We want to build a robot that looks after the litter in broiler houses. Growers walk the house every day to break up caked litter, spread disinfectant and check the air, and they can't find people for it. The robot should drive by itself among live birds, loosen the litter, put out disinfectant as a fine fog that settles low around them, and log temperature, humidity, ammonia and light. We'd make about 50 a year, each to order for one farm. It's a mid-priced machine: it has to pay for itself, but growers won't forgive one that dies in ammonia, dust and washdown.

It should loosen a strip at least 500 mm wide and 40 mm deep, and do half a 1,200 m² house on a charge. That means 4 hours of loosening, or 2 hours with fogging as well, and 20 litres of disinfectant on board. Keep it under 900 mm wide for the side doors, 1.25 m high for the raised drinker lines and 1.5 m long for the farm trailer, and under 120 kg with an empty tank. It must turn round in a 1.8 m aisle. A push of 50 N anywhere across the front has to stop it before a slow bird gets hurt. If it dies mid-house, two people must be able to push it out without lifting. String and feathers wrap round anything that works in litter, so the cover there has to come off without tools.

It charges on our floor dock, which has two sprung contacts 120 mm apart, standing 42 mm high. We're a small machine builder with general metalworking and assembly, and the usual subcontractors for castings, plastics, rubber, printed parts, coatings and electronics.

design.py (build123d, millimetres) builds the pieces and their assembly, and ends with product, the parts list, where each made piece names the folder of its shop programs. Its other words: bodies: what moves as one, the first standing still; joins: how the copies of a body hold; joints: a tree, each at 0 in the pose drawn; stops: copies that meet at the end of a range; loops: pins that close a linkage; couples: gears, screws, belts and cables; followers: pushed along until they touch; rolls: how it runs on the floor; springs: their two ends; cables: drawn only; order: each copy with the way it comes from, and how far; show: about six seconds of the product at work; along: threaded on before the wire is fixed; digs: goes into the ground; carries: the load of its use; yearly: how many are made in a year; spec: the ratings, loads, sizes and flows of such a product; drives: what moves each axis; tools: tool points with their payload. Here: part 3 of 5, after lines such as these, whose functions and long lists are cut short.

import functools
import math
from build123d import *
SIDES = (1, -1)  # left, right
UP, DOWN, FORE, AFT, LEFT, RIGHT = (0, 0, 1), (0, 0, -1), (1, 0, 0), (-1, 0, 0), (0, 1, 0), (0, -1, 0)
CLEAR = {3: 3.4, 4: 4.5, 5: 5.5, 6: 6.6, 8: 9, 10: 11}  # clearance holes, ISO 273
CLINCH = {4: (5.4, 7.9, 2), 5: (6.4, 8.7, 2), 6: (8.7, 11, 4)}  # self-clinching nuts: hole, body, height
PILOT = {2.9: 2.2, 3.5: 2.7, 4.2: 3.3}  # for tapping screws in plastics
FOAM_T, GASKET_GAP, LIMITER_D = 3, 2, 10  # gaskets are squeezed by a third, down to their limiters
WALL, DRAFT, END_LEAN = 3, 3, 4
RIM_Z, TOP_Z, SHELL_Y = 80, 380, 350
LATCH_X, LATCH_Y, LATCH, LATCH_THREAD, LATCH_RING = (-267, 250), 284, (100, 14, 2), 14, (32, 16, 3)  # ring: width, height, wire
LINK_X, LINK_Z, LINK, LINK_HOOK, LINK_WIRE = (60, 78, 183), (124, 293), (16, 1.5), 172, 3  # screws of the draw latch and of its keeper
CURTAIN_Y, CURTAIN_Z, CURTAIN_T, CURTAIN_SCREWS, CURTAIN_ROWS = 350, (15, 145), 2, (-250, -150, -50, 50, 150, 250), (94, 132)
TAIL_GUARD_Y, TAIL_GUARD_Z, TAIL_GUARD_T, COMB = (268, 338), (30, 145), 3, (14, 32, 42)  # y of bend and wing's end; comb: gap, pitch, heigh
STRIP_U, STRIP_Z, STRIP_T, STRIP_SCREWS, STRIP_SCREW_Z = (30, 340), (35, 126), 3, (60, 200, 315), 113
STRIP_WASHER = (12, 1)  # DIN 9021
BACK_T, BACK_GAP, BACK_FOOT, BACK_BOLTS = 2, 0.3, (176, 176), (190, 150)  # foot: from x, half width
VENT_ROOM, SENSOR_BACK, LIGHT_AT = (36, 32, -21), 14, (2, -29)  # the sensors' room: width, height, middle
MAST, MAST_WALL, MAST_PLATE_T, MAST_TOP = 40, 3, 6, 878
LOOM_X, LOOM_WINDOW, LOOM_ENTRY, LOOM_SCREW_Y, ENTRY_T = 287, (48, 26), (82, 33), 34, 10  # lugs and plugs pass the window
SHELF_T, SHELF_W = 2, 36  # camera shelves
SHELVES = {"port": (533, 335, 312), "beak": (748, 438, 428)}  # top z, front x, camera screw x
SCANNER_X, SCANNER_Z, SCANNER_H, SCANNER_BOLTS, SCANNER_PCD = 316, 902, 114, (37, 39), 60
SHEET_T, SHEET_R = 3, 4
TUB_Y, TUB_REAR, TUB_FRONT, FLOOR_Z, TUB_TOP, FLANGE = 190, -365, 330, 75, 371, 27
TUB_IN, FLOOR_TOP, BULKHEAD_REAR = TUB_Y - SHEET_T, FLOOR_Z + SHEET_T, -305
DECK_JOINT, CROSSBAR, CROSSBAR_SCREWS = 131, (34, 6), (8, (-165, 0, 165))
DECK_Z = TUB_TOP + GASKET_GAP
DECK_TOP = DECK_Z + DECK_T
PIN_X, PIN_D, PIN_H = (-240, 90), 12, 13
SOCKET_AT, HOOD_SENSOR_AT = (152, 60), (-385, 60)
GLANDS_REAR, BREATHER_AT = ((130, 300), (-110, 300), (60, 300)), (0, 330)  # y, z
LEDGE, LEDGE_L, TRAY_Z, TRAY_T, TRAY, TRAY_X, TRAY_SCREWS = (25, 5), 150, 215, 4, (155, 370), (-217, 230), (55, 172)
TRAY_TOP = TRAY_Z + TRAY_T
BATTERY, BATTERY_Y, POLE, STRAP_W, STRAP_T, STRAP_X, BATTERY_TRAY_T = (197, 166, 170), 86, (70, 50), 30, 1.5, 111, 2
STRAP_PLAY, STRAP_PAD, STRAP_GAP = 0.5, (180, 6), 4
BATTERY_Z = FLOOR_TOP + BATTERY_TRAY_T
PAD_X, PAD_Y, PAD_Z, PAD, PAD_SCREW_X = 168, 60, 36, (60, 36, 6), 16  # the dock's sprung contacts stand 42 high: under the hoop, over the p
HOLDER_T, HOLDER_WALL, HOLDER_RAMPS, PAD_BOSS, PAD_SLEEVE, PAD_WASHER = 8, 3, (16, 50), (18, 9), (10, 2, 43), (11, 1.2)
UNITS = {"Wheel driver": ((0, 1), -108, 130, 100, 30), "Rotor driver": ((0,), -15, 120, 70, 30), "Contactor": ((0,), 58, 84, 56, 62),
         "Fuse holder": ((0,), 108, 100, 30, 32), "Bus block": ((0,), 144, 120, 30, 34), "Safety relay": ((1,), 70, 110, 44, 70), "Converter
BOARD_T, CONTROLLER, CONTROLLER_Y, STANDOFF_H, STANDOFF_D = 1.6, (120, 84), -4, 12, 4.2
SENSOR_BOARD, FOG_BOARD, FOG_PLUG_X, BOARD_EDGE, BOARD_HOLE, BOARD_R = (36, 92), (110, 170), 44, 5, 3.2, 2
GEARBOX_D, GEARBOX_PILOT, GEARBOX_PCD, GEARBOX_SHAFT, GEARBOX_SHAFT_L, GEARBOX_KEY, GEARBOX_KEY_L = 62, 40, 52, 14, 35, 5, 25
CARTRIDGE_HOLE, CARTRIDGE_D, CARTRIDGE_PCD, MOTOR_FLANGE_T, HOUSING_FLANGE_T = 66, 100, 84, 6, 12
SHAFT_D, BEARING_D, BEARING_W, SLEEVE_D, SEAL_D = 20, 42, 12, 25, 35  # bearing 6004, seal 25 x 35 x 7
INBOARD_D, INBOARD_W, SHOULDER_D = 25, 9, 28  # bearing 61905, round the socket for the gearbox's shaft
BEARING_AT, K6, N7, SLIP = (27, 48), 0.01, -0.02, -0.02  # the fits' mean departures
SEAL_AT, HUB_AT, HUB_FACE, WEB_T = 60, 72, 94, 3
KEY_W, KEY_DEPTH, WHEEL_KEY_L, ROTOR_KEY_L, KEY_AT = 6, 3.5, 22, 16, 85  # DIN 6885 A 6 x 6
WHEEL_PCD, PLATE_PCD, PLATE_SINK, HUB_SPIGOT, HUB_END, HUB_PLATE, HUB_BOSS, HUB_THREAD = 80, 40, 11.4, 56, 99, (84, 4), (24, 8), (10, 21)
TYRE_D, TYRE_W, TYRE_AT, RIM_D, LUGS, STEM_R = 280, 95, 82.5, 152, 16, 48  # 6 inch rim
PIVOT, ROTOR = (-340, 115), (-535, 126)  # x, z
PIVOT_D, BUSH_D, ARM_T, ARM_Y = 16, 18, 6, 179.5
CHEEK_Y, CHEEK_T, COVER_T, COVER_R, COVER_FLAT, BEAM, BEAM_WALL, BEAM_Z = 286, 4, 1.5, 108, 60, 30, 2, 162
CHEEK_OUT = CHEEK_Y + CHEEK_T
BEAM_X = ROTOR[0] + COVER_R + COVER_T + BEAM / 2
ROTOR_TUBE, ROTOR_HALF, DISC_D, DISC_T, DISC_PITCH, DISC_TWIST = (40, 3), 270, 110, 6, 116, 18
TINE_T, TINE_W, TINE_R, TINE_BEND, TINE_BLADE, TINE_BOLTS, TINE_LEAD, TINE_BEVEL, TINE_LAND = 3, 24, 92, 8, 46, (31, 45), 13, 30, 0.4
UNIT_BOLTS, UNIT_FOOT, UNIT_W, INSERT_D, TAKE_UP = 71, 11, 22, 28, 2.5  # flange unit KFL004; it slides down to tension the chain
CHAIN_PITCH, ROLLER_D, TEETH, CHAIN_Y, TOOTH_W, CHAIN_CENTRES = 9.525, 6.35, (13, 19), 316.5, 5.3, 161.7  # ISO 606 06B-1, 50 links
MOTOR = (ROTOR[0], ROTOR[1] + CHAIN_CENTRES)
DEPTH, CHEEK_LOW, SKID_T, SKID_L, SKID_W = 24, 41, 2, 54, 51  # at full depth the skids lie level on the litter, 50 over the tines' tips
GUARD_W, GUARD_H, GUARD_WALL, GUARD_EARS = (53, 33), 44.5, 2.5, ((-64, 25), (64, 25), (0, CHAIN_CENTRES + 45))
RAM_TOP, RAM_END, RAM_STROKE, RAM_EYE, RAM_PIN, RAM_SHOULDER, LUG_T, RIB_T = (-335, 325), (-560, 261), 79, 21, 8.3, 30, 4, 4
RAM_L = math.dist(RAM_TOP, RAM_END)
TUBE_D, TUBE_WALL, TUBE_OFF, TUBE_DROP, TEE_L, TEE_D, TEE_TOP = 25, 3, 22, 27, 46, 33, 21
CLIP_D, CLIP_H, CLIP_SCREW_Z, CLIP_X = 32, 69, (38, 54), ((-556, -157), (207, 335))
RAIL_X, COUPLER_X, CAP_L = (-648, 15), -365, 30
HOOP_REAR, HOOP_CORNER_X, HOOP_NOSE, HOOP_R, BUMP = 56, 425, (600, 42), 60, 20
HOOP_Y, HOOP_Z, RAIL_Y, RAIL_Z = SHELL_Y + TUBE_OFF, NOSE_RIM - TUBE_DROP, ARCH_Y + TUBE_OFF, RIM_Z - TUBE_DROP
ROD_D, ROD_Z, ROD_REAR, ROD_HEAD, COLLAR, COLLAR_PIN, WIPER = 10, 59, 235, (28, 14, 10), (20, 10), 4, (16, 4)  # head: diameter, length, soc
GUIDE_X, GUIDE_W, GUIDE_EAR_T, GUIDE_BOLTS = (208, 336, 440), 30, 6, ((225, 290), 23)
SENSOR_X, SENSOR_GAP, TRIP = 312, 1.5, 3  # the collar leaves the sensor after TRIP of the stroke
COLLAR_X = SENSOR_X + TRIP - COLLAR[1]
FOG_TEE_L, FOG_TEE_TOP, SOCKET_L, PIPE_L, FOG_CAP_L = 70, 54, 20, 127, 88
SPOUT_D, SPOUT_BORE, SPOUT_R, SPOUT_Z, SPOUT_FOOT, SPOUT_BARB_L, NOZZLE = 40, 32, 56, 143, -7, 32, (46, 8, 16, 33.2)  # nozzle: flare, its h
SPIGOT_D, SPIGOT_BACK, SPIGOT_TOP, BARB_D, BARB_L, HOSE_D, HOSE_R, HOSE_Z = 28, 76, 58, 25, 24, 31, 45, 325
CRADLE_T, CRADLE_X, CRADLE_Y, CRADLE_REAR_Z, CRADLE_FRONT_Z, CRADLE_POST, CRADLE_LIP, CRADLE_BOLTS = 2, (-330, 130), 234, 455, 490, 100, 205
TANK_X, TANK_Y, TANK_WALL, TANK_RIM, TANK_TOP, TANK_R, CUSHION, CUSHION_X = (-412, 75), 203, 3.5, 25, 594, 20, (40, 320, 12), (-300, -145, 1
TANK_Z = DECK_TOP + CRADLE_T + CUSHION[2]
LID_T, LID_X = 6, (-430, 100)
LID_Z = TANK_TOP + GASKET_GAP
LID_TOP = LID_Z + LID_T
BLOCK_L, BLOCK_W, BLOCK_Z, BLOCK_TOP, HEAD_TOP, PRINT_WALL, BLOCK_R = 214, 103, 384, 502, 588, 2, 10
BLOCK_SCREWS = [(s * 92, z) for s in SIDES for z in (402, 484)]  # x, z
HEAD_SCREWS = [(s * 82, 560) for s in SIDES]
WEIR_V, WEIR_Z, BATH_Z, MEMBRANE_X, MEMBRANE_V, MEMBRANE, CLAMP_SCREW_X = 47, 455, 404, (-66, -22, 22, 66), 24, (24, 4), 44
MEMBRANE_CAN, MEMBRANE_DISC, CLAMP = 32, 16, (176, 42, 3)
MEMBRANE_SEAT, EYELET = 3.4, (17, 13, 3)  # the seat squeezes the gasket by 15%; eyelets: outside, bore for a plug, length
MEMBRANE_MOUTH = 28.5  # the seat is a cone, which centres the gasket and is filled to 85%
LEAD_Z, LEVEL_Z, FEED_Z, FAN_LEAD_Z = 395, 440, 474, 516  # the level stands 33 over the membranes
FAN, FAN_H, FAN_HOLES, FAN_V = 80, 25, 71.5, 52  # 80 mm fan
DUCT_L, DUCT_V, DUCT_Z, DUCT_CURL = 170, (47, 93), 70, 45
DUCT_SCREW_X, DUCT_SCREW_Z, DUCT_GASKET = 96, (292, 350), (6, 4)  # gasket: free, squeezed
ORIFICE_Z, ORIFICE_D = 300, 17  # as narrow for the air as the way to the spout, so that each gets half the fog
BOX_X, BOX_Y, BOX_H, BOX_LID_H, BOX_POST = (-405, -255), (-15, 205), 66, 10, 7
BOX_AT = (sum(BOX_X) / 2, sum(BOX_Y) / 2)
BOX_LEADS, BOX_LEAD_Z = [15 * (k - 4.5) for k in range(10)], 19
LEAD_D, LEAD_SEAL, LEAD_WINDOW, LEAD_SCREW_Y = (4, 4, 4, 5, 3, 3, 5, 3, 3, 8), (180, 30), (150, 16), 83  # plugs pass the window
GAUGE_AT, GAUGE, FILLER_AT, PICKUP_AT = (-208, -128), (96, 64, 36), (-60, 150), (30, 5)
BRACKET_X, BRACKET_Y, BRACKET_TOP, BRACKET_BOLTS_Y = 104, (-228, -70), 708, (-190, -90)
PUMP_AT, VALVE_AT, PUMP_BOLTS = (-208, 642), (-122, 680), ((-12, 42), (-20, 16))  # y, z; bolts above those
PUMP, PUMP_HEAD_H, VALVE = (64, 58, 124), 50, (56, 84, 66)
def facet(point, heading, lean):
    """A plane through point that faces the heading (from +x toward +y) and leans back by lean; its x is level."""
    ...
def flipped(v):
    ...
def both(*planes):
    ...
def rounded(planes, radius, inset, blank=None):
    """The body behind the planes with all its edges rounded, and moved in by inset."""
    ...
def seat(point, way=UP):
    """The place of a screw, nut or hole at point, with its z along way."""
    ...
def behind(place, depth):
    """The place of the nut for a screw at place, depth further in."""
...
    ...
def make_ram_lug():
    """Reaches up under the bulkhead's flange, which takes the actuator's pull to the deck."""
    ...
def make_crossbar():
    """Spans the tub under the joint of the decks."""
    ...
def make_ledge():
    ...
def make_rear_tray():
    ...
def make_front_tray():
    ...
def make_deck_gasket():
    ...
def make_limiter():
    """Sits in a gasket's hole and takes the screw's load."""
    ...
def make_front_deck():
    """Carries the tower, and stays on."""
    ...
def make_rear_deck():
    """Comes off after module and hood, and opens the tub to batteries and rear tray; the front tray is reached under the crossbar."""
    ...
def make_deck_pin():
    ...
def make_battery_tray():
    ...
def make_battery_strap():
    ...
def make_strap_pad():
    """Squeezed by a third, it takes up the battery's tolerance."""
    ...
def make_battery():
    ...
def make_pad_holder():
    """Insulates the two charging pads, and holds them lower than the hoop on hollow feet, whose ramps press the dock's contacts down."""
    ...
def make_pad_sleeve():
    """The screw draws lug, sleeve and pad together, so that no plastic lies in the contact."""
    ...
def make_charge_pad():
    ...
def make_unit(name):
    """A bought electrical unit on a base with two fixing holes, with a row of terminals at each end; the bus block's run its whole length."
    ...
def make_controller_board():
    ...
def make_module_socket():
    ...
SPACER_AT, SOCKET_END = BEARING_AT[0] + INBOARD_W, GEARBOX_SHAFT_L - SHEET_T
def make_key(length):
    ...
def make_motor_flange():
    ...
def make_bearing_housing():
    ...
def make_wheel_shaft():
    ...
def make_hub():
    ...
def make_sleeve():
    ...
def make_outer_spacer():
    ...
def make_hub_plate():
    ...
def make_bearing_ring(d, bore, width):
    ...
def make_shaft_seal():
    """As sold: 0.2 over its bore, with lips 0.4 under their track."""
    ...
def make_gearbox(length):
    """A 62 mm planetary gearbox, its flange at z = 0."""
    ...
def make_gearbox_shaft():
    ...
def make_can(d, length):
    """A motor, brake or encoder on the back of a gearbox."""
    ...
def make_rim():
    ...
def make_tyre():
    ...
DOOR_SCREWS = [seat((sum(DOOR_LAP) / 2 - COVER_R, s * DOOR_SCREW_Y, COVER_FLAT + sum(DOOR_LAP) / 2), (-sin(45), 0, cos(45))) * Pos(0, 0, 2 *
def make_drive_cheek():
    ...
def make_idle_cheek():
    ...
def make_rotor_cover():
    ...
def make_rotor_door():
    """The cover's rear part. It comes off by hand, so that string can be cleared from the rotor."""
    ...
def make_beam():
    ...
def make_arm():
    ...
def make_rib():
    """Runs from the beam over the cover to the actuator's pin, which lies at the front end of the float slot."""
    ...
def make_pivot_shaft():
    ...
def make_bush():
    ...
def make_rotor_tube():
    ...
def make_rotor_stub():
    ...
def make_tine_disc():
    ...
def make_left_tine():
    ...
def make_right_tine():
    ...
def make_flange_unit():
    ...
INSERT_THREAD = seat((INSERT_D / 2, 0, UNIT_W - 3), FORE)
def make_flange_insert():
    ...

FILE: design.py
def make_ram_rod():
    with BuildPart() as rod:
        posts([seat((80, 0, 0), FORE)], 26, 20)
        posts([seat((80, 0, 0), FORE)], 20, RAM_L - 70)
        holes([seat((RAM_L, 10, 0), LEFT)], 8.1, 21)
    return rod.part


# ---------------------------------------------------------------- fogging module
ATOMISER_HOLE = EYELET[0] + 1  # in the cradle's posts, for the level switch and the eyelets
AIR_WINDOW = (110, 30, 552)  # length, height, z


def make_cradle():
    top = TANK_TOP - TANK_WALL
    half = [(CRADLE_Y, DECK_TOP), (CRADLE_Y, top), (CRADLE_LIP, top)]
    with BuildPart() as cradle:
        extrude(strip(Plane.YZ.offset(CRADLE_X[0]), [(-y, z) for y, z in half[::-1]] + half, CRADLE_T, CRADLE_T), CRADLE_X[1] - CRADLE_X[0], dir=FORE)
        with BuildSketch(Plane.XZ) as outline:
            Polygon((CRADLE_X[0] - 1, CRADLE_REAR_Z), (-CRADLE_POST, CRADLE_REAR_Z), (-CRADLE_POST, top + 20), (CRADLE_X[0] - 1, top + 20), align=None)
            Polygon((CRADLE_POST, CRADLE_FRONT_Z), (CRADLE_X[1] + 1, CRADLE_FRONT_Z), (CRADLE_X[1] + 1, top + 20), (CRADLE_POST, top + 20), align=None)
            fillet(outline.vertices().filter_by(lambda v: abs(abs(v.X) - CRADLE_POST) < 1 and v.Y < top), 6)
            with Locations((0, AIR_WINDOW[2])):
                RectangleRounded(*AIR_WINDOW[:2], 6)
            with Locations(*[(0, z) for z in (LEAD_Z, LEVEL_Z, FEED_Z, FAN_LEAD_Z)]):
                Circle(ATOMISER_HOLE / 2)
            with Locations(*BLOCK_SCREWS, *HEAD_SCREWS):
                Circle(CLEAR[4] / 2)
        extrude(amount=CRADLE_Y + 1, both=True, mode=Mode.SUBTRACT)
        holes([Pos(0, 0, top) * at for at in LID_POST_SCREWS], CLINCH[5][0], CRADLE_T)
        holes([Pos(0, 0, DECK_TOP + CRADLE_T) * at for at in CRADLE_SCREWS], CLEAR[6], CRADLE_T)
        holes([Pos(PIN_X[1], 0, DECK_TOP + CRADLE_T)], PIN_D + 0.3, CRADLE_T)
        slot(Plane((PIN_X[0], 0, DECK_TOP)), PIN_D + 8, PIN_D + 0.3, 0, CRADLE_T, Mode.SUBTRACT)
    return cradle.part


def make_cushion():
    with BuildPart() as cushion:
        slab(*CUSHION[:2], 6, 0, CUSHION[2])
    return cushion.part


@functools.cache
def tank_body(inset):
    z = TANK_TOP - TANK_WALL
    return rounded([facet((0, 0, TANK_TOP + 60), 0, 90), facet((0, 0, TANK_Z), 0, -90), facet((TANK_X[0], 0, z), 180, -DRAFT), facet((TANK_X[1], 0, z), 0, -DRAFT),
                    *both(facet((0, TANK_Y, z), 90, -DRAFT))], TANK_R, inset)


LID = (LID_X[1] - LID_X[0], 2 * (TANK_Y + TANK_RIM))
LID_AT = (sum(LID_X) / 2, 0)
LID_HOLES = [(Pos(*GAUGE_AT, 0), 30), (Pos(*FILLER_AT, 0), 44), (Pos(*PICKUP_AT, 0), 8)]  # the last grips the suction hose
LID_FIXINGS = [Pos(*BOX_AT, 0) * at for at in BOX_FEET] + GAUGE_SCREWS + FILLER_SCREWS


def make_tank():
    with BuildPart() as tank:
        add(tank_body(0))
        split(bisect_by=Plane.XY.offset(TANK_TOP - 1), keep=Keep.BOTTOM)
        span(*LID_X, -LID[1] / 2, LID[1] / 2, TANK_TOP - TANK_WALL, TANK_TOP)
        under_rim = tank.faces().filter_by(Plane.XY).group_by(Axis.Z)[-2][0]
        fillet(under_rim.inner_wires()[0].edges(), 1.2)
        add(tank_body(TANK_WALL), mode=Mode.SUBTRACT)
        holes([Pos(0, 0, TANK_TOP) * at for at in LID_SCREWS], CLEAR[5], TANK_WALL + 1)
    return tank.part


def make_lid_gasket():
    with BuildPart() as gasket:
        slab(*LID, 5, 0, FOAM_T, LID_AT)
        slab(TANK_X[1] - TANK_X[0], 2 * TANK_Y, TANK_R, 0, FOAM_T, (sum(TANK_X) / 2, 0), Mode.SUBTRACT)
        holes([Pos(0, 0, FOAM_T) * at for at in LID_SCREWS], LIMITER_D, FOAM_T)
    return gasket.part


def make_tank_lid():
    with BuildPart() as lid:
        slab(*LID, 5, 0, LID_T, LID_AT)
        holes([Pos(0, 0, LID_T) * at for at in LID_SCREWS], CLEAR[5], LID_T)
        holes([Pos(0, 0, LID_T) * at for at in LID_FIXINGS], CLEAR[4], LID_T)
        for at, d in LID_HOLES:
            holes([Pos(0, 0, LID_T) * at], d, LID_T)
    return lid.part


FAN_SCREWS = [Pos(s * FAN_HOLES / 2, FAN_V + s * FAN_HOLES / 2, 0) for s in SIDES]
CLAMP_SCREWS = [Pos(s * CLAMP_SCREW_X, MEMBRANE_V, 0) for s in SIDES]


def eyelet(z, reach, bore=EYELET[1]):
    """Lines a hole of the cradle for a lead or hose, and runs on inside by reach."""
    posts([seat((0, -EYELET[2], z), LEFT)], bore + EYELET[0] - EYELET[1], EYELET[2] + reach)
    holes([seat((0, -EYELET[2], z), RIGHT)], bore, EYELET[2] + reach + 0.5)


def make_atomiser_block():
    """y runs outward from the cradle. Air from the fan sweeps the bath, lifts the fog over the weir and falls into the duct."""
    w, half = PRINT_WALL, BLOCK_L / 2
    with BuildPart() as block:
        slab(BLOCK_L, BLOCK_W, BLOCK_R, BLOCK_Z, BLOCK_TOP, (0, BLOCK_W / 2))
        slab(BLOCK_L - 2 * w, BLOCK_W - 2 * w, BLOCK_R - w, BLOCK_Z + w, BLOCK_TOP - w, (0, BLOCK_W / 2), Mode.SUBTRACT)
        span(1 - half, half - 1, WEIR_V, WEIR_V + w, BLOCK_Z, WEIR_Z)  # weir
        slab(BLOCK_L - 2, WEIR_V + 1, BLOCK_R - 1, BATH_Z, BATH_Z + 6, (0, WEIR_V / 2 + 1.5))
        span(1 - half, half - 1, BLOCK_R + 2, WEIR_V + 1, BATH_Z, BATH_Z + 6)
        with BuildSketch(Plane.YZ):  # baffle
            Polygon((36, WEIR_Z + 16), (BLOCK_W - BLOCK_R, BLOCK_TOP - 3), (BLOCK_W - BLOCK_R, BLOCK_TOP - 1), (36, WEIR_Z + 18), align=None)
        extrude(amount=half - 1, both=True)
        posts([seat((x, 1, z), LEFT) for x, z in BLOCK_SCREWS], 10, 16)
        posts([seat((0, 1, LEVEL_Z), LEFT)], 16, 15)
        posts([at * Pos(0, 0, BLOCK_TOP - 10) for at in FAN_SCREWS], 8, 9)
        slab(CLAMP[0] - 8, MEMBRANE_CAN + 3, 4, BLOCK_Z, BLOCK_Z + w, (0, MEMBRANE_V), Mode.SUBTRACT)
        posts([at * Pos(0, 0, BLOCK_Z) for at in CLAMP_SCREWS], 9, BATH_Z - BLOCK_Z + 1)
        span(w - DUCT_L / 2, DUCT_L / 2 - w, WEIR_V + w, DUCT_V[1] - w, BLOCK_Z, BLOCK_Z + w, Mode.SUBTRACT)
        holes([Pos(0, FAN_V, BLOCK_TOP)], FAN - 4, w)
        with Locations(*[(x, MEMBRANE_V, BATH_Z) for x in MEMBRANE_X]):
            Cone(MEMBRANE_MOUTH / 2, (MEMBRANE[0] + 0.4) / 2, MEMBRANE_SEAT, align=(Align.CENTER, Align.CENTER, Align.MIN), mode=Mode.SUBTRACT)
        holes([seat((x, MEMBRANE_V, BATH_Z), DOWN) for x in MEMBRANE_X], MEMBRANE_DISC + 0.6, 7)
        holes([behind(at * Pos(0, 0, BLOCK_Z), 0) for at in CLAMP_SCREWS], PILOT[3.5], 14)
        holes([at * Pos(0, 0, BLOCK_TOP) for at in FAN_SCREWS], PILOT[3.5], 8.5)
        holes([seat((x, 0, z), RIGHT) for x, z in BLOCK_SCREWS], PILOT[4.2], 14)
        holes([seat((0, 0, LEVEL_Z), RIGHT)], 6.4, 17)
        eyelet(LEAD_Z, w)
        eyelet(FEED_Z, 16, 8)  # the feed hose is pushed in and bonded
    return block.part


def make_atomiser_head():
    w = PRINT_WALL
    with BuildPart() as head:
        slab(BLOCK_L, BLOCK_W, BLOCK_R, BLOCK_TOP, HEAD_TOP, (0, BLOCK_W / 2))
        fillet(head.edges().group_by(Axis.Z)[-1], 3)
        slab(BLOCK_L + 6, BLOCK_W + 3, BLOCK_R + 3, BLOCK_TOP - 6, BLOCK_TOP + 4, (0, BLOCK_W / 2 + 1.5))  # drip lip
        slab(BLOCK_L + 0.8, BLOCK_W + 20, BLOCK_R + 0.4, BLOCK_TOP - 6, BLOCK_TOP, (0, BLOCK_W / 2 - 9.6), Mode.SUBTRACT)
        slab(BLOCK_L - 2 * w, BLOCK_W - 2 * w, BLOCK_R - w, BLOCK_TOP, HEAD_TOP - w, (0, BLOCK_W / 2), Mode.SUBTRACT)
        posts([seat((x, 1, z), LEFT) for x, z in HEAD_SCREWS], 10, 16)
        holes([seat((x, 0, z), RIGHT) for x, z in HEAD_SCREWS], PILOT[4.2], 14)
        eyelet(FAN_LEAD_Z, w)
        for rise in (-10, 0, 10):  # air inlet
            slot(Plane((0, 0, AIR_WINDOW[2] + rise), x_dir=FORE, z_dir=LEFT), AIR_WINDOW[0] - 6, 6, -1, w + 1, Mode.SUBTRACT)
    return head.part


DUCT_TOP, DUCT_FLANGE, DUCT_EAR_T = BLOCK_Z - DUCT_GASKET[1], (DUCT_L + 10, DUCT_V[1] - DUCT_V[0] + 6), 4

def make_left_duct():
    """Stays on the tub when the module is lifted, and hangs between the tyres; its foot curls in toward the litter under the robot."""
    y0, y1, half, w = CRADLE_Y + DUCT_V[0], CRADLE_Y + DUCT_V[1], DUCT_L / 2, PRINT_WALL
    low, high = DUCT_SCREW_Z[0] - 8, DUCT_SCREW_Z[1] + 8

    def trunk(inset):
        knee, curl = DUCT_Z + 2 * DUCT_CURL, DUCT_CURL / 2 + 2 * inset
        with BuildPart() as body:
            with BuildSketch(Plane.YZ):
                with BuildLine():
                    Polyline((y1 - inset, knee), (y1 - inset, DUCT_TOP + inset), (y0 + inset, DUCT_TOP + inset), (y0 + inset, DUCT_Z), (y1 - curl, DUCT_Z))
                    TangentArc((y1 - inset, knee), (y1 - curl, DUCT_Z), tangent=(0, -1))
                make_face()
            extrude(amount=half - inset, both=True)
            with BuildSketch(Plane.XZ):
                with BuildLine():
                    Polyline((inset - half, knee - 10), (-half - 5, knee - 10), (-half - 5, DUCT_Z), (curl - half, DUCT_Z))
                    TangentArc((inset - half, knee - 10), (curl - half, DUCT_Z), tangent=(0, -1))
                make_face()
            extrude(amount=-400, mode=Mode.SUBTRACT)
        return body.part

    with BuildPart() as duct:
        add(trunk(0))
        slab(*DUCT_FLANGE, 5, DUCT_TOP - 3, DUCT_TOP, (0, DUCT_Y + 1))
        span(-half, half, TUB_Y, y0 + 1, high - w, high)  # the arm to the tub
        for s in SIDES:
            span(s * half, s * (half - 3), TUB_Y, y0 + 1, low, high)
            span(s * (half - 3), s * (DUCT_SCREW_X + 8), TUB_Y, TUB_Y + DUCT_EAR_T, low, high)
        posts([seat((half - 1, DUCT_Y, HOSE_Z), FORE)], BARB_D, BARB_L + 5)
        bead(seat((half + BARB_L + 4, DUCT_Y, HOSE_Z), FORE))
        add(trunk(w), mode=Mode.SUBTRACT)
        posts([seat((half - w - 1, DUCT_Y, HOSE_Z), FORE)], BARB_D - 4, BARB_L + 10, Mode.SUBTRACT)
        span(1 - half, half - 1, y0 + 1, y1 - 1, ORIFICE_Z, ORIFICE_Z + w)
        holes([Pos(0, DUCT_Y, ORIFICE_Z + w)], ORIFICE_D, w)
        holes([at * Pos(0, 0, DUCT_EAR_T) for at in DUCT_SCREWS[:4]], CLEAR[5], DUCT_EAR_T)
    return duct.part


def make_right_duct():
    with BuildPart() as duct:
        add(make_left_duct())
        mirror(about=Plane.XZ, mode=Mode.REPLACE)
    return duct.part


def make_duct_gasket():
    """The atomiser comes down on it."""
    with BuildPart() as gasket:
        slab(*DUCT_FLANGE, 5, 0, DUCT_GASKET[0])
        slab(*[size - 13 for size in DUCT_FLANGE], 2, 0, DUCT_GASKET[0], mode=Mode.SUBTRACT)
    return gasket.part


def make_membrane():
    """A potted can with the disc's own self-tuning oscillator; the disc lies on top, and the bath cools both."""
    with BuildPart() as membrane:
        turned([(MEMBRANE_CAN, BLOCK_Z - BATH_Z), (MEMBRANE_CAN, 0), (MEMBRANE_DISC, 0), (MEMBRANE_DISC, MEMBRANE[1] - 1)])
    return membrane.part


def make_membrane_gasket():
    d, height = MEMBRANE
    return make_tube(d, (d - MEMBRANE_DISC) / 2, height)


def make_membrane_clamp():
    """Presses the four cans home and shuts the block's underside."""
    with BuildPart() as clamp:
        slab(*CLAMP[:2], 5, 0, CLAMP[2], (0, MEMBRANE_V - 1.5))
        holes([at * Pos(0, 0, CLAMP[2]) for at in CLAMP_SCREWS], 4, CLAMP[2])
    return clamp.part


def make_fan_frame():
    with BuildPart() as frame:
        slab(FAN, FAN, 4, 0, FAN_H)
        holes([Pos(0, 0, FAN_H)], FAN - 3, FAN_H)
        posts([Pos()], 32, 3)
        posts([Pos()], 8, 15)
        span(-FAN / 2, FAN / 2, -2, 2, 0, 3)
        span(-2, 2, -FAN / 2, FAN / 2, 0, 3)
        holes(corners(FAN_HOLES / 2, FAN_HOLES / 2, FAN_H), 4.3, FAN_H)
    return frame.part


def make_fan_rotor():
    with BuildPart() as rotor:
        with Locations(*[Rot(0, 0, 360 * k / 7) * Pos(25, 0, 13.5) * Rot(40, 0, 0) for k in range(7)]):
            Box(23, 18, 1.2)
        turned([(32, 3.2), (32, FAN_H - 2)], [(8.1, 3.2), (8.1, 15.2), (0, 15.2), (0, FAN_H - 2)])
    return rotor.part


def make_level_switch():
    with BuildPart() as switch:
        turned([(2, -22), (6.2, -19), (6.2, -16), (8, -16), (8, 0), (12, 0), (12, 8)])
    return switch.part


BOX_MOUTH, FOG_BOARD_Z = [size - 4 * BOX_POST for size in BOX], 12
LEAD_PLANE = facet((BOX[0] / 2, 0, BOX_LEAD_Z), 0, 0)
LEAD_SCREWS = [Pos(s * LEAD_SCREW_Y, 0, 0) for s in SIDES]


def make_driver_box():
    w = PRINT_WALL
    with BuildPart() as box:
        slab(*BOX, 6, 0, BOX_H)
        slab(BOX[0] - 2 * w, BOX[1] - 2 * w, 6 - w, w, BOX_H - 3, mode=Mode.SUBTRACT)
        slab(*BOX_MOUTH, 6, w, BOX_H, mode=Mode.SUBTRACT)
        posts([at * Pos(0, 0, BOX_H - 14) for at in BOX_POSTS], 2 * BOX_POST - 3, 14)
        posts(BOX_FEET, 10, 14)
        posts(board_holes(FOG_BOARD), 7, FOG_BOARD_Z)
        holes([at * Pos(0, 0, BOX_H) for at in BOX_POSTS], PILOT[3.5], 12)
        holes([behind(at, 0) for at in BOX_FEET], PILOT[4.2], 12)
        holes([at * Pos(0, 0, FOG_BOARD_Z) for at in board_holes(FOG_BOARD)], PILOT[2.9], 9.5)
        slot(LEAD_PLANE, *LEAD_WINDOW, -w - 1, 1, Mode.SUBTRACT)
        posts([Location(LEAD_PLANE) * at * Pos(0, 0, -12) for at in LEAD_SCREWS], 9, 11)
        holes([Location(LEAD_PLANE) * at for at in LEAD_SCREWS], PILOT[3.5], 10.5)
    return box.part


def make_box_gasket():
    with BuildPart() as gasket:
        slab(*BOX, 6, 0, FOAM_T)
        slab(*BOX_MOUTH, 6, 0, FOAM_T, mode=Mode.SUBTRACT)
        holes([at * Pos(0, 0, FOAM_T) for at in BOX_POSTS], BOX_POST, FOAM_T)
    return gasket.part


def make_lead_seal():
    """A split cable entry like the loom's, over the box's window."""
    with BuildPart() as seal:
        slab(*LEAD_SEAL, 4, 0, ENTRY_T)
        for y, d in zip(BOX_LEADS, LEAD_D):
            holes([Pos(y, 0, ENTRY_T)], d, ENTRY_T)
        holes([at * Pos(0, 0, ENTRY_T) for at in LEAD_SCREWS], 4, ENTRY_T)
    return seal.part


def make_driver_lid():
    """Its feet stand through the gasket on the box's rim."""
    with BuildPart() as lid:
        slab(BOX[0] + 2, BOX[1] + 2, 7, 0, BOX_LID_H)
        fillet(lid.edges().group_by(Axis.Z)[-1], 2)
        slab(*BOX_MOUTH, 6, 0, BOX_LID_H - PRINT_WALL, mode=Mode.SUBTRACT)
        posts([at * Pos(0, 0, -GASKET_GAP) for at in BOX_POSTS], BOX_POST, GASKET_GAP)
        with Locations(*[at * Pos(0, 0, BOX_LID_H) for at in BOX_POSTS]):
            CounterBoreHole(2, 3.8, 6)
    return lid.part


def make_gauge():
    with BuildPart() as gauge:
        slab(*GAUGE[:2], 14, 0, GAUGE[2])
        fillet(gauge.edges().group_by(Axis.Z)[-1], 4)
        posts([seat((GAUGE[0] / 2, 10, 18), FORE)], 14, 18)
        holes([seat((s * 36, 0, 0), DOWN) for s in SIDES], 4, 10)
    return gauge.part


def make_filler():
    with BuildPart() as filler:
        turned([(80, 0), (80, 9), (56, 9), (56, 12), (52, 14)], [(44, 0), (44, 11), (0, 11), (0, 14)])
        holes([seat((s * 33, 0, 0), DOWN) for s in SIDES], 4, 8)
    return filler.part


def make_pump_bracket():
    with BuildPart() as bracket:
        extrude(strip(across(BRACKET_Y[0]), [(TANK_X[1], LID_TOP), (BRACKET_X, LID_TOP), (BRACKET_X, BRACKET_TOP)], CRADLE_T, CRADLE_T), BRACKET_Y[1] - BRACKET_Y[0], dir=LEFT)
        holes([Pos(0, 0, LID_TOP + CRADLE_T) * at for at in LID_BRACKET_SCREWS], CLEAR[5], CRADLE_T)
        holes(PUMP_SCREWS, CLEAR[4], CRADLE_T)
    return bracket.part


def make_pump():
    """x = 0 is the face on the bracket."""
    length, width, height = PUMP
    with BuildPart() as pump:
        slab(length, width, 10, -height / 2, height / 2, (length / 2, 0))
        fillet(pump.edges().group_by(Axis.Z)[-1], 6)
        span(length, length + 3, -14, 14, 0, 50)
        posts([Pos(22, 0, height / 2)], 16, 14)
        holes([seat((0, 0, z), AFT) for z in PUMP_BOLTS[0]], 4, 10)
    return pump.part


def make_pump_head():
    """Hangs under the pump's motor, with both ports on its inboard side."""
    with BuildPart() as head:
        slab(*PUMP[:2], 6, -PUMP[2] / 2 - PUMP_HEAD_H, -PUMP[2] / 2, (PUMP[0] / 2, 0))
        fillet(head.edges().group_by(Axis.Z)[0], 4)
    return head.part


def make_valve():
    with BuildPart() as valve:
        slab(*VALVE[:2], 5, -VALVE[2] / 2, VALVE[2] / 2, (VALVE[0] / 2, 0))
        holes([seat((0, 0, z), AFT) for z in PUMP_BOLTS[1]], 4, 10)
    return valve.part


# ---------------------------------------------------------------- standard parts
HEADS = {"ISO4762": {3: (5.5, 3), 4: (7, 4), 5: (8.5, 5), 6: (10, 6), 8: (13, 8), 10: (16, 10)}, "ISO7380": {4: (7.6, 2.2), 5: (9.5, 2.75), 6: (10.5, 3.3)},
         "ISO4017": {6: (10, 4), 8: (13, 5.3)}, "TAPPING": {2.9: (5.5, 2.4), 3.5: (6.6, 2.9), 4.2: (8, 3.5)}, "ISO10642": {4: (8.96, 0), 5: (11.2, 0)}, "ISO4026": {4: (4, 0), 5: (5, 0)}}
NUTS = {4: (7, 3.2, 5), 5: (8, 4.7, 6.2), 6: (10, 5.2, 7), 8: (13, 6.8, 9.2)}  # ISO 10511: across flats, hexagon, height


@functools.cache
def make_screw(standard, d, length):
    across_head, height = HEADS[standard][d]
    shank = [(0.2 * d, -length), (d, 0.8 * d - length)] if standard == "TAPPING" else [(0.78 * d, -length), (d, 0.11 * d - length)]
    head = {"ISO4762": [(d, 0), (across_head, 0), (across_head, 0.9 * height), (across_head - 0.2 * height, height)],
            "ISO7380": [(d, 0), (across_head, 0), (across_head, 0.15 * height), (0.8 * across_head, 0.65 * height), (0.5 * across_head, height)],
            "TAPPING": [(d, 0), (across_head, 0), (across_head, 0.55 * height), (0.65 * across_head, height)],
            "ISO10642": [(d, (d - across_head) / 2), (across_head, 0)]}.get(standard, [(d, 0)])
    with BuildPart() as screw:
        turned(shank + head)
        with BuildSketch(Plane.XY.offset(height)):
            if standard == "ISO4017":
                RegularPolygon(across_head / 2, 6, major_radius=False)
            elif standard == "TAPPING":
                Rectangle(0.9 * d, 0.2 * d)
                Rectangle(0.2 * d, 0.9 * d)
            else:
                RegularPolygon(d * (0.39 if standard == "ISO4762" else 0.3 if height else 0.25), 6, major_radius=False)
        extrude(amount=-height if standard == "ISO4017" else -0.42 * d, mode=Mode.ADD if standard == "ISO4017" else Mode.SUBTRACT)
    return screw.part


@functools.cache
def make_nut(d):
    flats, hexagon, height = NUTS[d]
    with BuildPart() as nut:
        with BuildSketch():
            RegularPolygon(flats / 2, 6, major_radius=False)
        extrude(amount=hexagon)
        posts([Pos()], 0.92 * flats, height)
        Hole(d / 2)
    return nut.part


@functools.cache
def make_clinch_nut(d):
    shank, body, height = CLINCH[d]
    with BuildPart() as nut:
        turned([(shank, -0.9), (shank, 0), (body, 0), (body, height)], [(d, -0.9), (d, height)])
    return nut.part


def make_gland():
    with BuildPart() as gland:
        turned([(16, -8), (16, 0), (15.2, 0), (15.2, 5.5), (21.2, 5.5), (21.2, 19), (15.2, 25)])
        with BuildSketch():
            RegularPolygon(9.5, 6, major_radius=False)
        extrude(amount=3.5)
        Hole(4.3)
    return gland.part


def make_breather():
    """Lets air into the sealed tub as a wash cools it, and keeps water and dust out."""
    with BuildPart() as breather:
        turned([(15, -8), (16, -7.5), (16, 0), (19, 0), (19, 8), (17, 9)])
        with BuildSketch():
            RegularPolygon(10, 6, major_radius=False)
        extrude(amount=4)
    return breather.part


# ---------------------------------------------------------------- where the copies stand
def lifted(places, z):
    return [Pos(0, 0, z) * at for at in places]


def hung(places, z):
    return [behind(at, 0) for at in lifted(places, z)]


def on_wheels(*places):
    return [wheel * at for wheel in WHEELS for at in places]


def sideways(point, y, side=1):
    """A place at (x, z) on the scarifier, with its z pointing out to that side and its x up."""
    return Location(Plane((point[0], side * y, point[1]), x_dir=UP, z_dir=(0, side, 0)))


def upright(point, y):
    """The place of a plate that is drawn in the side view; its z points right."""
    return Pos(point[0], y, point[1]) * Rot(90, 0, 0)


ROTOR_AT = sideways(ROTOR, 0)
DISCS = [ROTOR_AT * Pos(0, 0, (k - 2) * DISC_PITCH) * Rot(0, 0, k * DISC_TWIST) for k in range(5)]
TINES = {s: [disc * Rot(0, 0, a + 45 - 45 * s) * Location(Plane((TINE_R, 0, s * DISC_T / 2), x_dir=UP, z_dir=FORE)) for disc in DISCS for a in (0, 180)] for s in SIDES}
UNIT_AT = [Location(Plane((ROTOR[0], s * CHEEK_OUT, ROTOR[1]), x_dir=FORE, z_dir=(0, s, 0))) for s in SIDES]
UNIT_BOLT_AT = [unit * Pos(s * UNIT_BOLTS / 2, 0, UNIT_FOOT) for unit in UNIT_AT for s in SIDES]
ROTOR_MOTOR_AT = sideways(MOTOR, CHEEK_Y)
GUARD_AT = Location(Plane((ROTOR[0], CHEEK_OUT, ROTOR[1]), x_dir=AFT, z_dir=LEFT))
RAM_WAY = Vector(RAM_END[0] - RAM_TOP[0], 0, RAM_END[1] - RAM_TOP[1]).normalized()
RAM_AT = Location(Plane((RAM_TOP[0], 0, RAM_TOP[1]), x_dir=RAM_WAY, z_dir=RAM_WAY.cross(Vector(RIGHT))))
RAM_BOLT_AT = [seat((x, RAM_EYE / 2 + t, z), LEFT) for (x, z), t in ((RAM_TOP, LUG_T), (RAM_END, RIB_T))]
GEARBOX_L, WHEEL_MOTOR_L, BRAKE_L, ENCODER_L, GEARHEAD_L, ROTOR_MOTOR_L = 75, 65, 25, 14, 55, 115
CONTROLLER_AT = Pos(TRAY_X[1], CONTROLLER_Y, TRAY_Z + STANDOFF_H)
SENSOR_BOARD_AT = Location(VENT_PLANE) * Pos(0, 0, -SENSOR_BACK) * Rot(0, 180, 0)  # plugs toward the tower, sensors toward the vent
GLANDS = [seat((BULKHEAD_REAR, y, z), AFT) for y, z in GLANDS_REAR]
BREATHER = seat((TUB_FRONT, *BREATHER_AT), FORE)
ROD_AT = Pos(ROD_REAR, 0, ROD_Z) * Rot(0, 90, 0)
STOP_COLLAR_AT = ROD_AT * Pos(0, 0, COLLAR_X - ROD_REAR)
BOX_PLACE = Pos(*BOX_AT, LID_TOP)
SHELL_SCREW_AT = [at * Pos(0, 0, LINK[1]) for row in LINK_SCREWS for at in row]
LINKS = [flank(SHELL_Y, 0, z, s) * Rot(0, 0, 90 + s * 90) for s in SIDES for z in LINK_Z]
PAD_TOP = PAD_Z + PAD[2] + PAD_SLEEVE[2]


def on_atomisers(places, z=0.0):
    return [side * at for side in ATOMISERS for at in lifted(places, z)]


AT = {
    "Ram lug": [upright(RAM_TOP, s * (RAM_EYE + LUG_T) / 2) for s in SIDES],
    "Ledge": [Pos(x, s * TUB_IN, TRAY_Z) * Rot(0, 0, 90 - s * 90) * Rot(180, 0, 0) for x in TRAY_X for s in SIDES],
    "Cartridge nut": [behind(at, SHEET_T) for at in CARTRIDGE_BOLTS],
    "Flange nut": hung(FLANGE_SCREWS, TUB_TOP - SHEET_T),
    "Floor nut": hung(STRAP_BOLTS, FLOOR_Z) + lifted(GUIDE_SCREWS + HOLDER_SCREWS, FLOOR_TOP),
    "Gland": GLANDS,
    "Gland nut": [behind(at, SHEET_T) for at in GLANDS + [BREATHER]],
    "Duct nut": [behind(at, SHEET_T) for at in DUCT_SCREWS],
    "Charge pad": [Pos(PAD_X, s * PAD_Y, PAD_Z) for s in SIDES],
    "Pad sleeve": lifted(PAD_SCREWS, PAD_Z + PAD[2]),
    "Pad washer": lifted(PAD_SCREWS, PAD_TOP),
    "Pad screw": lifted(PAD_SCREWS, PAD_TOP + PAD_WASHER[1]),
    "Holder screw": hung(HOLDER_SCREWS, FLOOR_Z - HOLDER_T),
    "Guide screw": hung(GUIDE_SCREWS, FLOOR_Z - GUIDE_EAR_T),
    "Battery tray": [Pos(0, s * BATTERY_Y, FLOOR_TOP) for s in SIDES],
    "Battery": [Pos(0, s * BATTERY_Y, BATTERY_Z) * Rot(0, 0, 90 + s * 90) for s in SIDES],
    "Battery strap": [Pos(0, s * BATTERY_Y, BATTERY_Z) for s in SIDES],
    "Strap pad": [Pos(0, s * BATTERY_Y, BATTERY_Z + BATTERY[2] + STRAP_GAP - STRAP_PAD[1]) for s in SIDES],
    "Strap screw": lifted(STRAP_BOLTS, BATTERY_Z + STRAP_T),
    "Tray screw": [Pos(x, 0, 0) * at for x in TRAY_X for at in corners(*TRAY_SCREWS, TRAY_TOP)],
    **{name: unit_places(name) for name in UNITS},
    "Unit screw": [place * at * Pos(0, 0, 3) for name in UNITS for place in unit_places(name) for at in unit_holes(name)],
    "Standoff": [CONTROLLER_AT * at * Pos(0, 0, -STANDOFF_H) for at in board_holes(CONTROLLER)],
    "Controller screw": [CONTROLLER_AT * at * Pos(0, 0, BOARD_T) for at in board_holes(CONTROLLER)],
    "Limiter": lifted(DECK_SCREWS, TUB_TOP) + lifted(LID_SCREWS, TANK_TOP),
    "Deck nut": hung(on_deck(DECK_NUTS, -1) + on_deck(DECK_NUTS, 1), DECK_Z),
    "Deck pin": [Pos(x, 0, DECK_TOP) for x in PIN_X],
    "Pin screw": hung([Pos(x, 0, 0) for x in PIN_X], DECK_Z),
    "Deck screw": lifted(DECK_SCREWS, DECK_TOP - 0.12),
    "Loom screw": lifted(LOOM_SCREWS, DECK_TOP + ENTRY_T),
    "Duct screw": [at * Pos(0, 0, DUCT_EAR_T) for at in DUCT_SCREWS],
    "Duct gasket": [Pos(0, s * (DUCT_Y + 1), DUCT_TOP) for s in SIDES],
    # wheels
    "Wheel gearbox": on_wheels(Pos(0, 0, -SHEET_T)),
    "Wheel gearbox shaft": on_wheels(Pos(0, 0, -SHEET_T)),
    "Wheel motor": on_wheels(Pos(0, 0, -SHEET_T - GEARBOX_L)),
    "Wheel brake": on_wheels(Pos(0, 0, -SHEET_T - GEARBOX_L - WHEEL_MOTOR_L)),
    "Wheel encoder": on_wheels(Pos(0, 0, -SHEET_T - GEARBOX_L - WHEEL_MOTOR_L - BRAKE_L)),
    "Motor flange": WHEELS, "Bearing housing": WHEELS, "Wheel shaft": WHEELS, "Hub": WHEELS,
    "Gearbox screw": on_wheels(*ring(4, GEARBOX_PCD, MOTOR_FLANGE_T)),
    **{f"{bearing} {race} ring": on_wheels(Pos(0, 0, z)) for bearing, z in zip(("Inboard bearing", "Bearing"), BEARING_AT) for race in ("inner", "outer")},
    "Sleeve": on_wheels(Pos(0, 0, SPACER_AT), Pos(0, 0, SEAL_AT)),
    "Outer spacer": on_wheels(Pos(0, 0, SPACER_AT)),
    "Shaft seal": on_wheels(Pos(0, 0, SEAL_AT + 1)),
    "Cartridge screw": [at * Pos(0, 0, MOTOR_FLANGE_T + HOUSING_FLANGE_T) for at in CARTRIDGE_BOLTS],
    "Wheel key": on_wheels(Pos(0, 0, KEY_AT)),
    "Rim": on_wheels(Pos(0, 0, TYRE_AT)),
    "Tyre": on_wheels(Pos(0, 0, TYRE_AT)),
    "Wheel bolt": on_wheels(*ring(4, WHEEL_PCD, HUB_FACE + WEB_T)),
    "Hub plate": on_wheels(Pos(0, 0, HUB_END)),
    "Plate screw": on_wheels(*ring(4, PLATE_PCD, HUB_END + HUB_PLATE[1] - 0.1, 45)),
    "Hub boss": on_wheels(Pos(0, 0, HUB_END + HUB_PLATE[1])),
    "Hub screw": on_wheels(Pos(0, 0, HUB_END + HUB_PLATE[1] + HUB_BOSS[1])),
    # scarifier
    "Arm": [upright(PIVOT, s * (ARM_Y + ARM_T / 2)) for s in SIDES],
    "Rib": [upright(ROTOR, s * (RAM_EYE + RIB_T) / 2) for s in SIDES],
    "Bush": [sideways(PIVOT, ARM_Y + ARM_T, s) for s in SIDES],
    "Pivot screw": [sideways(PIVOT, TUB_Y, s) for s in SIDES],
    "Rotor stub": [sideways(ROTOR, 0, s) for s in SIDES],
    "Tine disc": DISCS, "Left tine": TINES[1], "Right tine": TINES[-1],
    "Tine bolt": [tine * seat((s * TINE_T, 0, r - TINE_R), (s, 0, 0)) for s in SIDES for tine in TINES[s] for r in TINE_BOLTS],
    "Flange unit": UNIT_AT, "Flange insert": UNIT_AT, "Unit bolt": UNIT_BOLT_AT,
    "Insert screw": [unit * INSERT_THREAD * Pos(0, 0, SLIP / 2) for unit in UNIT_AT],
    "Skid": [Location(Plane((ROTOR[0], s * (CHEEK_Y - SKID_T), ROTOR[1]), x_dir=(-s, 0, 0), z_dir=(0, s, 0))) for s in SIDES],
    "Unit nut": [behind(at, UNIT_FOOT + CHEEK_T + SKID_T) for at in UNIT_BOLT_AT],
    "Gearhead screw": [ROTOR_MOTOR_AT * at for at in ring(4, GEARBOX_PCD, CHEEK_T)],
    "Set screw": [sideways(at, CHAIN_Y) * seat((0, d / 2 + 6, z), LEFT) for at, d, z in ((MOTOR, GEARBOX_SHAFT + SLIP, -9.5), (ROTOR, SHAFT_D + SLIP, 9.5))],
    "Guard screw": [GUARD_AT * Pos(*at, 4) for at in GUARD_EARS],
    "Door nut": [Pos(ROTOR[0], 0, ROTOR[1]) * behind(at, 2 * COVER_T) for at in DOOR_SCREWS],
    "Door screw": [Pos(ROTOR[0], 0, ROTOR[1]) * at for at in DOOR_SCREWS],
    "Ram bolt": RAM_BOLT_AT,
    "Ram nut": [behind(at, RAM_SHOULDER) for at in RAM_BOLT_AT],
    # shells, bumper and fog pipe
    "Latch": lifted(LATCHES, TOP_Z),
    "Latch screw": lifted(LATCHES, TOP_Z + LATCH[2]),
    "Link": LINKS, "Link keeper": LINKS,
    "Link screw": SHELL_SCREW_AT,
    "Link nut": [behind(at, LINK[1] + WALL) for at in SHELL_SCREW_AT],
    "Curtain screw": [at * Pos(0, 0, CURTAIN_T) for at in CURTAIN_HOLES],
    "Curtain nut": [behind(at, WALL + TAIL_GUARD_T) for at in CURTAIN_HOLES],
    "Bird strip": [cheek_front(0, STRIP_SCREW_Z, s) * Pos(0, 0, -WALL - STRIP_T / 2) * Rot(0, 90 - s * 90, 0) for s in SIDES],
    "Strip screw": STRIP_HOLES,
    "Strip washer": [behind(at, WALL + STRIP_T) for at in STRIP_HOLES],
    "Strip nut": [behind(at, WALL + STRIP_T + STRIP_WASHER[1]) for at in STRIP_HOLES],
    "Rail clip": CLIPS[:4], "Clip": CLIPS[4:], "Rail tee": CLIPS[:4], "Pivot tee": CLIPS[4::2], "Hoop tee": CLIPS[5::2],
    "Clip screw": [clip * at * Pos(0, 0, WALL) for clip in CLIPS for at in CLIP_SCREWS],
    "Rail": [seat((RAIL_X[0], s * RAIL_Y, RAIL_Z), FORE) for s in SIDES],
    "Coupler": [seat((COUPLER_X - TEE_L / 2, s * RAIL_Y, RAIL_Z), FORE) for s in SIDES],
    "Rail cap": [seat((x, s * RAIL_Y, RAIL_Z), way) for s in SIDES for x, way in zip(RAIL_X, (FORE, AFT))],
    "Hoop cap": [seat((HOOP_REAR, s * HOOP_Y, HOOP_Z), FORE) for s in SIDES],
    "Hoop sleeve": [seat((CLIP_X[1][0] - TEE_L / 2, s * HOOP_Y, HOOP_Z), AFT) for s in SIDES],
    "Sensor nut": [Pos(SENSOR_X, 0, FLOOR_TOP), seat((SENSOR_X, 0, FLOOR_Z), DOWN), seat((*HOOD_SENSOR_AT, DECK_Z), DOWN)],
    "Fog tee": FOG_TEES, "Spout": FOG_TEES, "Fog spigot": FOG_TEES,
    "Spout nozzle": [tee * Pos(SPOUT_REACH, 0, SPOUT_FOOT) for tee in FOG_TEES],
    "Spout clip": [tee * Pos(0, 0, FOG_TEE_TOP + SPOUT_BARB_L - 15) * Rot(0, 0, -s * 90) for tee, s in zip(FOG_TEES, SIDES)],
    "Fog pipe": [tee * seat((0, way * s * PIPE_IN, 0), (0, way * s, 0)) for tee, s in zip(FOG_TEES, SIDES) for way in (-1, 1)],
    "Fog cap": [tee * seat((0, s * (PIPE_IN + PIPE_L - SOCKET_L), 0), (0, s, 0)) for tee, s in zip(FOG_TEES, SIDES)],
    "Hose clip": [at for mirrored, s in zip((Vector, flipped), SIDES) for at in (Pos(mirrored(HOSE_START)) * Pos(0, 0, 6) * Rot(0, 0, s * 90), Pos(mirrored(HOSE_END)) * Pos(8, 0, 0) * Rot(0, 90, 0))],
    # tower
    "Mast nut": MAST_NUTS,
    "Mast screw": lifted(MAST_SCREWS, DECK_TOP + MAST_PLATE_T),
    "Shelf screw": [at * Pos(0, 0, SHELF_T) for name in SHELVES for at in SHELF_SCREWS[name]],
    "Camera screw": [at for name in SHELVES for at in CAMERA_SCREWS[name]],
    "Back foot screw": lifted(BACK_SCREWS, DECK_TOP + BACK_T),
    "Back screw": BACK_HOLES["mast"],
    "Panel screw": BACK_HOLES["computer"] + BACK_HOLES["isolator"],
    "Button nut": [behind(*BACK_HOLES[name], BACK_T) for name in ("stop", "key", "service")],
    "Antenna nut": [behind(*BACK_HOLES[name], BACK_T) for name in ("antenna", "probe")],
    "Mask block": MASK_BLOCKS,
    "Mask screw": [block * MASK_BLOCK_SCREW * Pos(0, 0, BACK_T) for block in MASK_BLOCKS],
    "Lamp": [Location(plane) for plane in LAMP_PLANES],
    "Sensor screw": [SENSOR_BOARD_AT * at * Pos(0, 0, BOARD_T) for at in SENSOR_HOLES],
    "Scanner screw": SCANNER_FIXINGS,
    "Foot screw": lifted(SCANNER_SCREWS, SCANNER_Z),

    # module
    "Cradle nut": hung(LID_POST_SCREWS, TANK_TOP - TANK_WALL - CRADLE_T),
    "Cushion": [Pos(x, 0, DECK_TOP + CRADLE_T) for x in CUSHION_X],
    "Atomiser block": ATOMISERS, "Atomiser head": ATOMISERS,
    **{name: on_atomisers([Pos(x, MEMBRANE_V, 0) for x in MEMBRANE_X], BATH_Z) for name in ("Membrane", "Membrane gasket")},
    "Membrane clamp": on_atomisers([Pos()], BLOCK_Z - CLAMP[2]),
    "Clamp screw": [behind(at, 0) for at in on_atomisers(CLAMP_SCREWS, BLOCK_Z - CLAMP[2])],
    "Fan": on_atomisers([Pos(0, FAN_V, 0)], BLOCK_TOP),
    "Fan rotor": on_atomisers([Pos(0, FAN_V, 0)], BLOCK_TOP),
    "Fan screw": on_atomisers(FAN_SCREWS, BLOCK_TOP + FAN_H),
    "Level switch": on_atomisers([seat((0, 0, LEVEL_Z), RIGHT)]),
    "Atomiser screw": on_atomisers([seat((x, -CRADLE_T, z), RIGHT) for x, z in BLOCK_SCREWS + HEAD_SCREWS]),
    "Lid screw": lifted(LID_POST_SCREWS + LID_EDGE_SCREWS, LID_TOP) + lifted(LID_BRACKET_SCREWS, LID_TOP + CRADLE_T),
    "Lid nut": hung(LID_EDGE_SCREWS + LID_BRACKET_SCREWS, TANK_TOP - TANK_WALL),
    "Box screw": hung(LID_FIXINGS[:4], LID_Z),
    "Fitting screw": hung(LID_FIXINGS[4:], LID_Z),
    "Fog board screw": [BOX_PLACE * at for at in lifted(board_holes(FOG_BOARD), FOG_BOARD_Z + BOARD_T)],
    "Box lid screw": [BOX_PLACE * at for at in lifted(BOX_POSTS, BOX_H + GASKET_GAP + BOX_LID_H - 6)],
    "Pump screw": PUMP_SCREWS,
    "Seal screw": [BOX_PLACE * Location(LEAD_PLANE) * at * Pos(0, 0, ENTRY_T) for at in LEAD_SCREWS],
    "Cradle screw": lifted(CRADLE_SCREWS, DECK_TOP + CRADLE_T),
}
# Stainless A2: standard, thread, length. Those in tapped metal are set with threadlocker, which also seals them in the tub, and is not drawn
SCREWS = {
    "Pad screw": ("ISO4762", 5, 50), "Holder screw": ("ISO7380", 5, 16), "Guide screw": ("ISO7380", 5, 12), "Strap screw": ("ISO4762", 5, 10), "Tray screw": ("ISO4762", 4, 10),
    "Unit screw": ("ISO4762", 4, 8), "Controller screw": ("ISO4762", 3, 8), "Pin screw": ("ISO4762", 5, 12), "Deck screw": ("ISO10642", 4, 12),
    "Gearbox screw": ("ISO4762", 5, 16), "Cartridge screw": ("ISO4762", 6, 25), "Wheel bolt": ("ISO4017", 8, 16), "Plate screw": ("ISO10642", 5, 12), "Hub screw": ("ISO4762", 10, 30),
    "Pivot screw": ("ISO4017", 8, 20), "Tine bolt": ("ISO4017", 6, 10), "Unit bolt": ("ISO4017", 8, 30), "Gearhead screw": ("ISO4762", 5, 12), "Set screw": ("ISO4026", 5, 6),
    "Insert screw": ("ISO4026", 4, 4), "Guard screw": ("ISO4762", 4, 8), "Loom screw": ("ISO4762", 4, 16), "Link screw": ("ISO7380", 4, 10), "Curtain screw": ("ISO7380", 4, 16),
    "Strip screw": ("ISO7380", 4, 12), "Clip screw": ("TAPPING", 4.2, 13), "Seal screw": ("TAPPING", 3.5, 19), "Mast screw": ("ISO4762", 6, 16), "Shelf screw": ("ISO4762", 5, 12),
    "Camera screw": ("ISO7380", 4, 8), "Back foot screw": ("ISO7380", 6, 12), "Back screw": ("ISO7380", 5, 12), "Panel screw": ("ISO7380", 4, 10), "Mask screw": ("TAPPING", 4.2, 16),
    "Sensor screw": ("TAPPING", 2.9, 9.5), "Scanner screw": ("ISO7380", 4, 12), "Foot screw": ("ISO7380", 5, 25), "Clamp screw": ("TAPPING", 3.5, 16), "Fan screw": ("TAPPING", 3.5, 32),
    "Duct screw": ("ISO4762", 5, 12), "Atomiser screw": ("TAPPING", 4.2, 13), "Lid screw": ("ISO7380", 5, 20), "Box screw": ("TAPPING", 4.2, 16), "Fitting screw": ("ISO7380", 4, 12),
    "Fog board screw": ("TAPPING", 2.9, 9.5), "Box lid screw": ("TAPPING", 3.5, 16), "Pump screw": ("ISO4762", 4, 10), "Cradle screw": ("ISO4762", 6, 12),
}
LOCK_NUTS = {"Unit nut": 8, "Ram nut": 6, "Link nut": 4, "Curtain nut": 4, "Strip nut": 4, "Lid nut": 5}
CLINCH_NUTS = {"Cartridge nut": 6, "Flange nut": 4, "Floor nut": 5, "Duct nut": 5, "Deck nut": 6, "Cradle nut": 5, "Door nut": 6}


def copies(name, piece):
    return [place * piece for place in AT[name]]


def fasteners(name):
    return copies(name, make_screw(*SCREWS[name]) if name in SCREWS else make_nut(LOCK_NUTS[name]) if name in LOCK_NUTS else make_clinch_nut(CLINCH_NUTS[name]))


if __name__ == "__main__":
    assembly = Compound(children=[
        Pos() * make_tub(),  # Tub-1
        BULKHEADS[0] * make_front_bulkhead(),  # Front bulkhead-1
        BULKHEADS[1] * make_rear_bulkhead(),  # Rear bulkhead-1
        *copies("Ram lug", make_ram_lug()),  # Ram lug
        *copies("Ledge", make_ledge()),  # Ledge
        Pos(0, 0, TUB_TOP - CROSSBAR[1]) * make_crossbar(),  # Crossbar-1
        *fasteners("Cartridge nut"),  # Cartridge nut
        *fasteners("Flange nut"),  # Flange nut
        *fasteners("Floor nut"),  # Floor nut
        *fasteners("Duct nut"),  # Duct nut
        *copies("Gland", make_gland()),  # Gland
        BREATHER * make_breather(),  # Breather-1
        *copies("Gland nut", make_panel_nut(16)),  # Gland nut
        Pos(0, 0, FLOOR_Z) * make_pad_holder(),  # Pad holder-1
        *copies("Charge pad", make_charge_pad()),  # Charge pad
        *copies("Pad sleeve", make_pad_sleeve()),  # Pad sleeve
        *copies("Pad washer", make_tube(PAD_WASHER[0], (PAD_WASHER[0] - 5.3) / 2, PAD_WASHER[1])),  # Pad washer
        *fasteners("Pad screw"),  # Pad screw
        *fasteners("Holder screw"),  # Holder screw
        *copies("Battery tray", make_battery_tray()),  # Battery tray
        *copies("Battery", make_battery()),  # Battery
        *copies("Battery strap", make_battery_strap()),  # Battery strap
        *copies("Strap pad", make_strap_pad()),  # Strap pad
        *fasteners("Strap screw"),  # Strap screw
        Pos(TRAY_X[0], 0, TRAY_Z) * make_rear_tray(),  # Rear tray-1
        Pos(TRAY_X[1], 0, TRAY_Z) * make_front_tray(),  # Front tray-1
        *fasteners("Tray screw"),  # Tray screw
        *copies("Wheel driver", make_unit("Wheel driver")),  # Wheel driver
        *copies("Rotor driver", make_unit("Rotor driver")),  # Rotor driver
        *copies("Contactor", make_unit("Contactor")),  # Contactor
        *copies("Fuse holder", make_unit("Fuse holder")),  # Fuse holder
        *copies("Bus block", make_unit("Bus block")),  # Bus block
        *copies("Safety relay", make_unit("Safety relay")),  # Safety relay
        *copies("Converter", make_unit("Converter")),  # Converter
        *fasteners("Unit screw"),  # Unit screw
        *copies("Standoff", make_tube(STANDOFF_D, 0.6, STANDOFF_H)),  # Standoff
        CONTROLLER_AT * make_controller_board(),  # Controller board-1
        *fasteners("Controller screw"),  # Controller screw
        Pos(0, 0, TUB_TOP) * make_deck_gasket(),  # Deck gasket-1
        *copies("Limiter", make_limiter()),  # Limiter
        Pos(0, 0, DECK_Z) * make_rear_deck(),  # Rear deck-1
        Pos(0, 0, DECK_Z) * make_front_deck(),  # Front deck-1
        Pos(0, 0, DECK_TOP) * make_loom_grommet(),  # Loom grommet-1
        *fasteners("Loom screw"),  # Loom screw
        *fasteners("Deck nut"),  # Deck nut
        *copies("Deck pin", make_deck_pin()),  # Deck pin
        *fasteners("Pin screw"),  # Pin screw
        *fasteners("Deck screw"),  # Deck screw
        Pos(*SOCKET_AT, DECK_TOP) * make_module_socket(),  # Module socket-1
        seat((*HOOD_SENSOR_AT, DECK_TOP - 0.5), DOWN) * make_proximity_sensor(),  # Hood sensor-1
        *copies("Wheel gearbox", make_gearbox(GEARBOX_L)),  # Wheel gearbox
        *copies("Wheel gearbox shaft", make_gearbox_shaft()),  # Wheel gearbox shaft
        *copies("Wheel motor", make_can(57, WHEEL_MOTOR_L)),  # Wheel motor
        *copies("Wheel brake", make_can(54, BRAKE_L)),  # Wheel brake
        *copies("Wheel encoder", make_can(44, ENCODER_L)),  # Wheel encoder
        *copies("Motor flange", make_motor_flange()),  # Motor flange
        *fasteners("Gearbox screw"),  # Gearbox screw
        *copies("Wheel shaft", make_wheel_shaft()),  # Wheel shaft
        *copies("Inboard bearing inner ring", make_bearing_ring(31, INBOARD_D, INBOARD_W)),  # Inboard bearing inner ring
        *copies("Inboard bearing outer ring", make_bearing_ring(BEARING_D, 31.2, INBOARD_W)),  # Inboard bearing outer ring
        *copies("Bearing inner ring", make_bearing_ring(27, SHAFT_D, BEARING_W)),  # Bearing inner ring
        *copies("Bearing outer ring", make_bearing_ring(BEARING_D, 27.2, BEARING_W)),  # Bearing outer ring
        *copies("Sleeve", make_sleeve()),  # Sleeve
        *copies("Outer spacer", make_outer_spacer()),  # Outer spacer
        *copies("Bearing housing", make_bearing_housing()),  # Bearing housing
        *copies("Shaft seal", make_shaft_seal()),  # Shaft seal
        *fasteners("Cartridge screw"),  # Cartridge screw
        *copies("Wheel key", make_key(WHEEL_KEY_L)),  # Wheel key
        *copies("Hub", make_hub()),  # Hub
        *copies("Rim", make_rim()),  # Rim
        *copies("Tyre", make_tyre()),  # Tyre
        *fasteners("Wheel bolt"),  # Wheel bolt
        *copies("Hub plate", make_hub_plate()),  # Hub plate
        *fasteners("Plate screw"),  # Plate screw
        *copies("Hub boss", make_tube(HUB_BOSS[0], (HUB_BOSS[0] - 10.5) / 2, HUB_BOSS[1])),  # Hub boss
        *fasteners("Hub screw"),  # Hub screw
        upright(ROTOR, CHEEK_OUT) * make_drive_cheek(),  # Drive cheek-1
        upright(ROTOR, -CHEEK_Y) * make_idle_cheek(),  # Idle cheek-1
        Pos(ROTOR[0], 0, ROTOR[1]) * make_rotor_cover(),  # Rotor cover-1
        *fasteners("Door nut"),  # Door nut
        Pos(ROTOR[0], 0, ROTOR[1]) * make_rotor_door(),  # Rotor door-1
        *copies("Door screw", make_latch_screw()),  # Door screw
        Pos(BEAM_X, 0, BEAM_Z) * make_beam(),  # Beam-1
        *copies("Arm", make_arm()),  # Arm
        *copies("Rib", make_rib()),  # Rib
        *copies("Bush", make_bush()),  # Bush
        sideways(PIVOT, 0) * make_pivot_shaft(),  # Pivot shaft-1
        *fasteners("Pivot screw"),  # Pivot screw
        ROTOR_AT * make_rotor_tube(),  # Rotor tube-1
        *copies("Rotor stub", make_rotor_stub()),  # Rotor stub
        *copies("Tine disc", make_tine_disc()),  # Tine disc
        *copies("Left tine", make_left_tine()),  # Left tine
        *copies("Right tine", make_right_tine()),  # Right tine
        *fasteners("Tine bolt"),  # Tine bolt
        *copies("Flange unit", make_flange_unit()),  # Flange unit
        *copies("Flange insert", make_flange_insert()),  # Flange insert
        *fasteners("Insert screw"),  # Insert screw
